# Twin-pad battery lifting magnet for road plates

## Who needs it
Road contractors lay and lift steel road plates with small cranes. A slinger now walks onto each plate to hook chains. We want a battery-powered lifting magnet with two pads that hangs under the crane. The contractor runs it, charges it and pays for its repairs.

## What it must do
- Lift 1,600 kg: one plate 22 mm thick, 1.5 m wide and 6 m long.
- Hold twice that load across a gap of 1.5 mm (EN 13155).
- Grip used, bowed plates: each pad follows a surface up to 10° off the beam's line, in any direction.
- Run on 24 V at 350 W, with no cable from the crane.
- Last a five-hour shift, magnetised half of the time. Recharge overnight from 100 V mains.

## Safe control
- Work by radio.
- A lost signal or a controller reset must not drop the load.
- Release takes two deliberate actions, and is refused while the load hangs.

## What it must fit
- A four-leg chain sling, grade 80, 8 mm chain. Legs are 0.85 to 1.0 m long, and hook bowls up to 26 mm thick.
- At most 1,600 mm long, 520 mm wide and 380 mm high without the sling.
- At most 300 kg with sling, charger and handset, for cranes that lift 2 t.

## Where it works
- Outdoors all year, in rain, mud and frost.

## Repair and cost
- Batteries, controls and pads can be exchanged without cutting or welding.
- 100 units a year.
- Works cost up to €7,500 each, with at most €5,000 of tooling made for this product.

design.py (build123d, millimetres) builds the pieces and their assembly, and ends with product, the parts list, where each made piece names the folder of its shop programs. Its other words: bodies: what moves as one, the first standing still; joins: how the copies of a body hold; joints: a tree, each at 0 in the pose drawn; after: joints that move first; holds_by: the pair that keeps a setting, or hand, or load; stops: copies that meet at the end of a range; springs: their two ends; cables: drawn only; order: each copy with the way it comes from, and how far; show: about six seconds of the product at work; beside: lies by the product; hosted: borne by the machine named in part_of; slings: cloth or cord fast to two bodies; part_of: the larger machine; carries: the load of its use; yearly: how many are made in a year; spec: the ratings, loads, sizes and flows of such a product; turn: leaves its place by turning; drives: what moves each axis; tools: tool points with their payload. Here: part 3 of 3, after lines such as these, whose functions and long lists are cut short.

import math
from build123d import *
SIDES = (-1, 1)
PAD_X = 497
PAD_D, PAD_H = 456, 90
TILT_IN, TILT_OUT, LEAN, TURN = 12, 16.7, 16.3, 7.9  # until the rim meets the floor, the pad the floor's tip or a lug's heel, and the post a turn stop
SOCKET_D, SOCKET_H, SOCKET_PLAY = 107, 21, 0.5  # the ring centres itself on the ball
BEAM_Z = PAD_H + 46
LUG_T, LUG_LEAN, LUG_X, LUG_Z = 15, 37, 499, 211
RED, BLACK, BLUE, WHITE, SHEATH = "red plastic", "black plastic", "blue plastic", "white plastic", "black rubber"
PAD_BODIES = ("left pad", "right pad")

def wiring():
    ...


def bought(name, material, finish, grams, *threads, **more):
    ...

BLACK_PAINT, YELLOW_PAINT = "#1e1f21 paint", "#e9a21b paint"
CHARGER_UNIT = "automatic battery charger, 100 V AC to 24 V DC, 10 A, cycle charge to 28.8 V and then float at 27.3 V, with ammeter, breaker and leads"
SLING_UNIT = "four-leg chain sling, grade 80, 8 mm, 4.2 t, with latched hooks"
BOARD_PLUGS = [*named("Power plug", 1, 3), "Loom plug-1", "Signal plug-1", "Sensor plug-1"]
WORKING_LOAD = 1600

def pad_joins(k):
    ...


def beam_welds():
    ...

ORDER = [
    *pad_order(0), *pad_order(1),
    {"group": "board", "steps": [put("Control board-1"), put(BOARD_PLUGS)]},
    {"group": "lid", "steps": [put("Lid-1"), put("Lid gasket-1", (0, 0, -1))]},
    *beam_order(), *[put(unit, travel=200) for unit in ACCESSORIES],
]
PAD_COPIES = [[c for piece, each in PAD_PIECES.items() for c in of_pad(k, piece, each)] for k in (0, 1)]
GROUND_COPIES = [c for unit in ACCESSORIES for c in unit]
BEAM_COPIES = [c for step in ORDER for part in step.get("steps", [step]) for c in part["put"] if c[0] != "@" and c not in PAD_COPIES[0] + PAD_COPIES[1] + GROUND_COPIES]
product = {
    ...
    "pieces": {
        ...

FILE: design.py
        "Signal plug": bought("keyed board socket and plug JST XH, 9 poles", "PA6", WHITE, 2),
        "Sensor plug": bought("keyed board socket and plug JST XH, 3 poles", "PA6", WHITE, 0.7),
        "Charger chassis": bought(CHARGER_UNIT, "steel", BLACK_PAINT, 9000), "Charger hood": bought(CHARGER_UNIT, "steel", "#f0b414 paint", 1400),
        "Charger meter": bought(CHARGER_UNIT, "PC", WHITE, 60), "Charger handle": bought(CHARGER_UNIT, "PP", BLACK, 20),
        "Charging plug": bought(CHARGER_UNIT, "PA6", "#c8384a plastic", 40), "Mains plug": bought(CHARGER_UNIT, "PVC", BLACK, 25),
        "Sling head": bought(SLING_UNIT, "alloy steel", "#d9822b paint", 2400), "Sling chains": bought(SLING_UNIT, "alloy steel", "steel", 5100), "Sling hook": bought(SLING_UNIT, "alloy steel", "#d9822b paint", 860),
        "Handset": bought("two-way radio handset 429 MHz, 3 buttons, with battery gauge, magnet lamp and buzzer", "ABS", "#e9a21b plastic", 130),
    },
    "bodies": {"ground": GROUND_COPIES, "beam": BEAM_COPIES, **dict(zip(PAD_BODIES, PAD_COPIES))},
    "beside": GROUND_COPIES,
    "joins": [
        *beam_welds(), *pad_joins(0), *pad_joins(1), ["Lid gasket-1", "Lid-1", "glue"], *[[f"Strap pad-{n}", f"Battery strap-{n}", "glue"] for n in (1, 2)],
        *[[c, "Control board-1", "solder"] for c in BOARD_PLUGS],  # only the socket is soldered; the plug in it pulls out
    ],
    "joints": [
        # The crane lifts the beam by the sling, as high as it reaches
        {"name": "hoist", "type": "slide", "on": "ground", "moves": "beam", "at": [0, 0, LUG_Z], "axis": [0, 0, 1], "range": [0, 400], "hosted": True},
        *[{"name": body, "type": "ball", "on": "beam", "moves": body, "at": [s * PAD_X, 0, PAD_H], "axis": [0, 0, 1], "after": {"hoist": 200},
           "range": {"tilt": sorted((-s * TILT_OUT, s * TILT_IN)), "lean": [-LEAN, LEAN], "turn": [-TURN, TURN]}, "holds_by": [f"Cushion-{n}", f"Socket ring-{n}"]} for n, (s, body) in enumerate(zip(SIDES, PAD_BODIES), 1)],
    ],
    "stops": [{"joint": f"{body}.{way}", "at": at, "between": [f"{piece}-{n}", meets]} for n, (s, body) in enumerate(zip(SIDES, PAD_BODIES), 1) for way, at, piece, meets in (
        ("tilt", s * TILT_IN, "Back plate", "Floor-1"), ("tilt", -s * TILT_OUT, "Back plate", "Floor-1"), ("lean", LEAN, "Back plate", f"Lug-{2 * n - 1}"), ("lean", -LEAN, "Back plate", f"Lug-{2 * n}"),
        ("turn", s * TURN, "Terminal post", f"Turn stop-{2 * n - 1}"), ("turn", -s * TURN, "Terminal post", f"Turn stop-{2 * n}"))],
    # A cushion is drawn at its free height; fitted, it stands 25 high on the socket ring and presses with 2.7 kN
    "springs": [{"copy": f"Cushion-{n}", "from": ["beam", [s * PAD_X, 0, BEAM_Z]], "to": [body, [s * PAD_X, 0, PAD_H + SOCKET_H]]} for n, (s, body) in enumerate(zip(SIDES, PAD_BODIES), 1)],
    # A boot is a thin rubber bellows, fast in the floor and in the cap's groove; it folds like cloth, and the pad's stops come before it is taut or pinched
    "slings": [[f"Boot-{n}", "beam", body] for n, body in enumerate(PAD_BODIES, 1)],
    "drives": [],  # no axis has a motor: the crane gives all travel, and the pads follow the plate
    "tools": [{"on": f"Centre pole-{n}", "at": [s * PAD_X, 0, 0], "payload_kg": WORKING_LOAD / 2} for n, s in enumerate(SIDES, 1)],
    # Supply: 24 V, 15 A (18 A on a full battery in frost) from two 12 V 60 Ah batteries in series, through the 25 A fuse, the key isolator and the supply plug; 5 V, 50 mA from the board's regulator.
    # Coils: 7.3 A each, from the latched hold contactor over the board's shunts and a 2 x 2.5 mm2 cable to each pad's socket. Each plug on this way is latched or screwed.
    # Whether the contactor, the isolator or the fuse opens, a diode and a 3.3 ohm resistor on the board take the coils' 100 J at 60 V; the varistor in a post does so if that pad's cable is open.
    # Release needs two channels: key A feeds the unlatch coil through the receiver's own relay, and the controller grounds it only with key B down and the load sensor reading a slack sling.
    # The second contactor then sends 0.5 A backward through a 22 ohm resistor in each pole, so that both contactors shut at once make no short.
    # Each contactor coil and each colour of the lamp has a transistor on the board: green while both shunts carry current, red with the buzzer under 23 V, when no new lift is allowed.
    # The handset shows the same, and the charge that is left. The receiver and the lamp reach the board by the 9-core cable, the load sensor by its own three leads.
    # A lost signal, a reset or a break in the supply leaves the hold contactor latched, so the pads hold again when the current returns; stopping is the crane's task.
    # The charger feeds the batteries through the charge socket and the fuse.
    "cables": wiring(),
    "order": ORDER,
    "show": [
        {"light": True, "seconds": 0.5},
        {"move": {"hoist": 300}, "seconds": 1.3},
        {"move": {"left pad.tilt": -10, "right pad.tilt": 10}, "seconds": 1},
        {"move": {"left pad.tilt": 0, "right pad.tilt": 0, "left pad.lean": 12, "right pad.lean": -12}, "seconds": 1},
        {"move": {"left pad.lean": 0, "right pad.lean": 0, "left pad.turn": 7, "right pad.turn": -7}, "seconds": 0.6},
        {"move": {"left pad.turn": 0, "right pad.turn": 0}, "seconds": 0.3},
        {"move": {"hoist": 0}, "seconds": 1.3},
    ],
    # Both balls lie on one line, so a plate is picked within 20 of its centre line; it then hangs within 5 degrees of level.
    "carries": [{"on": [f"Centre pole-{n}", f"Outer pole-{n}"], "newtons": WORKING_LOAD / 2 * 9.81} for n in (1, 2)],
    "spec": {"grams": 270000, "volts": 24, "watts": 350},
}
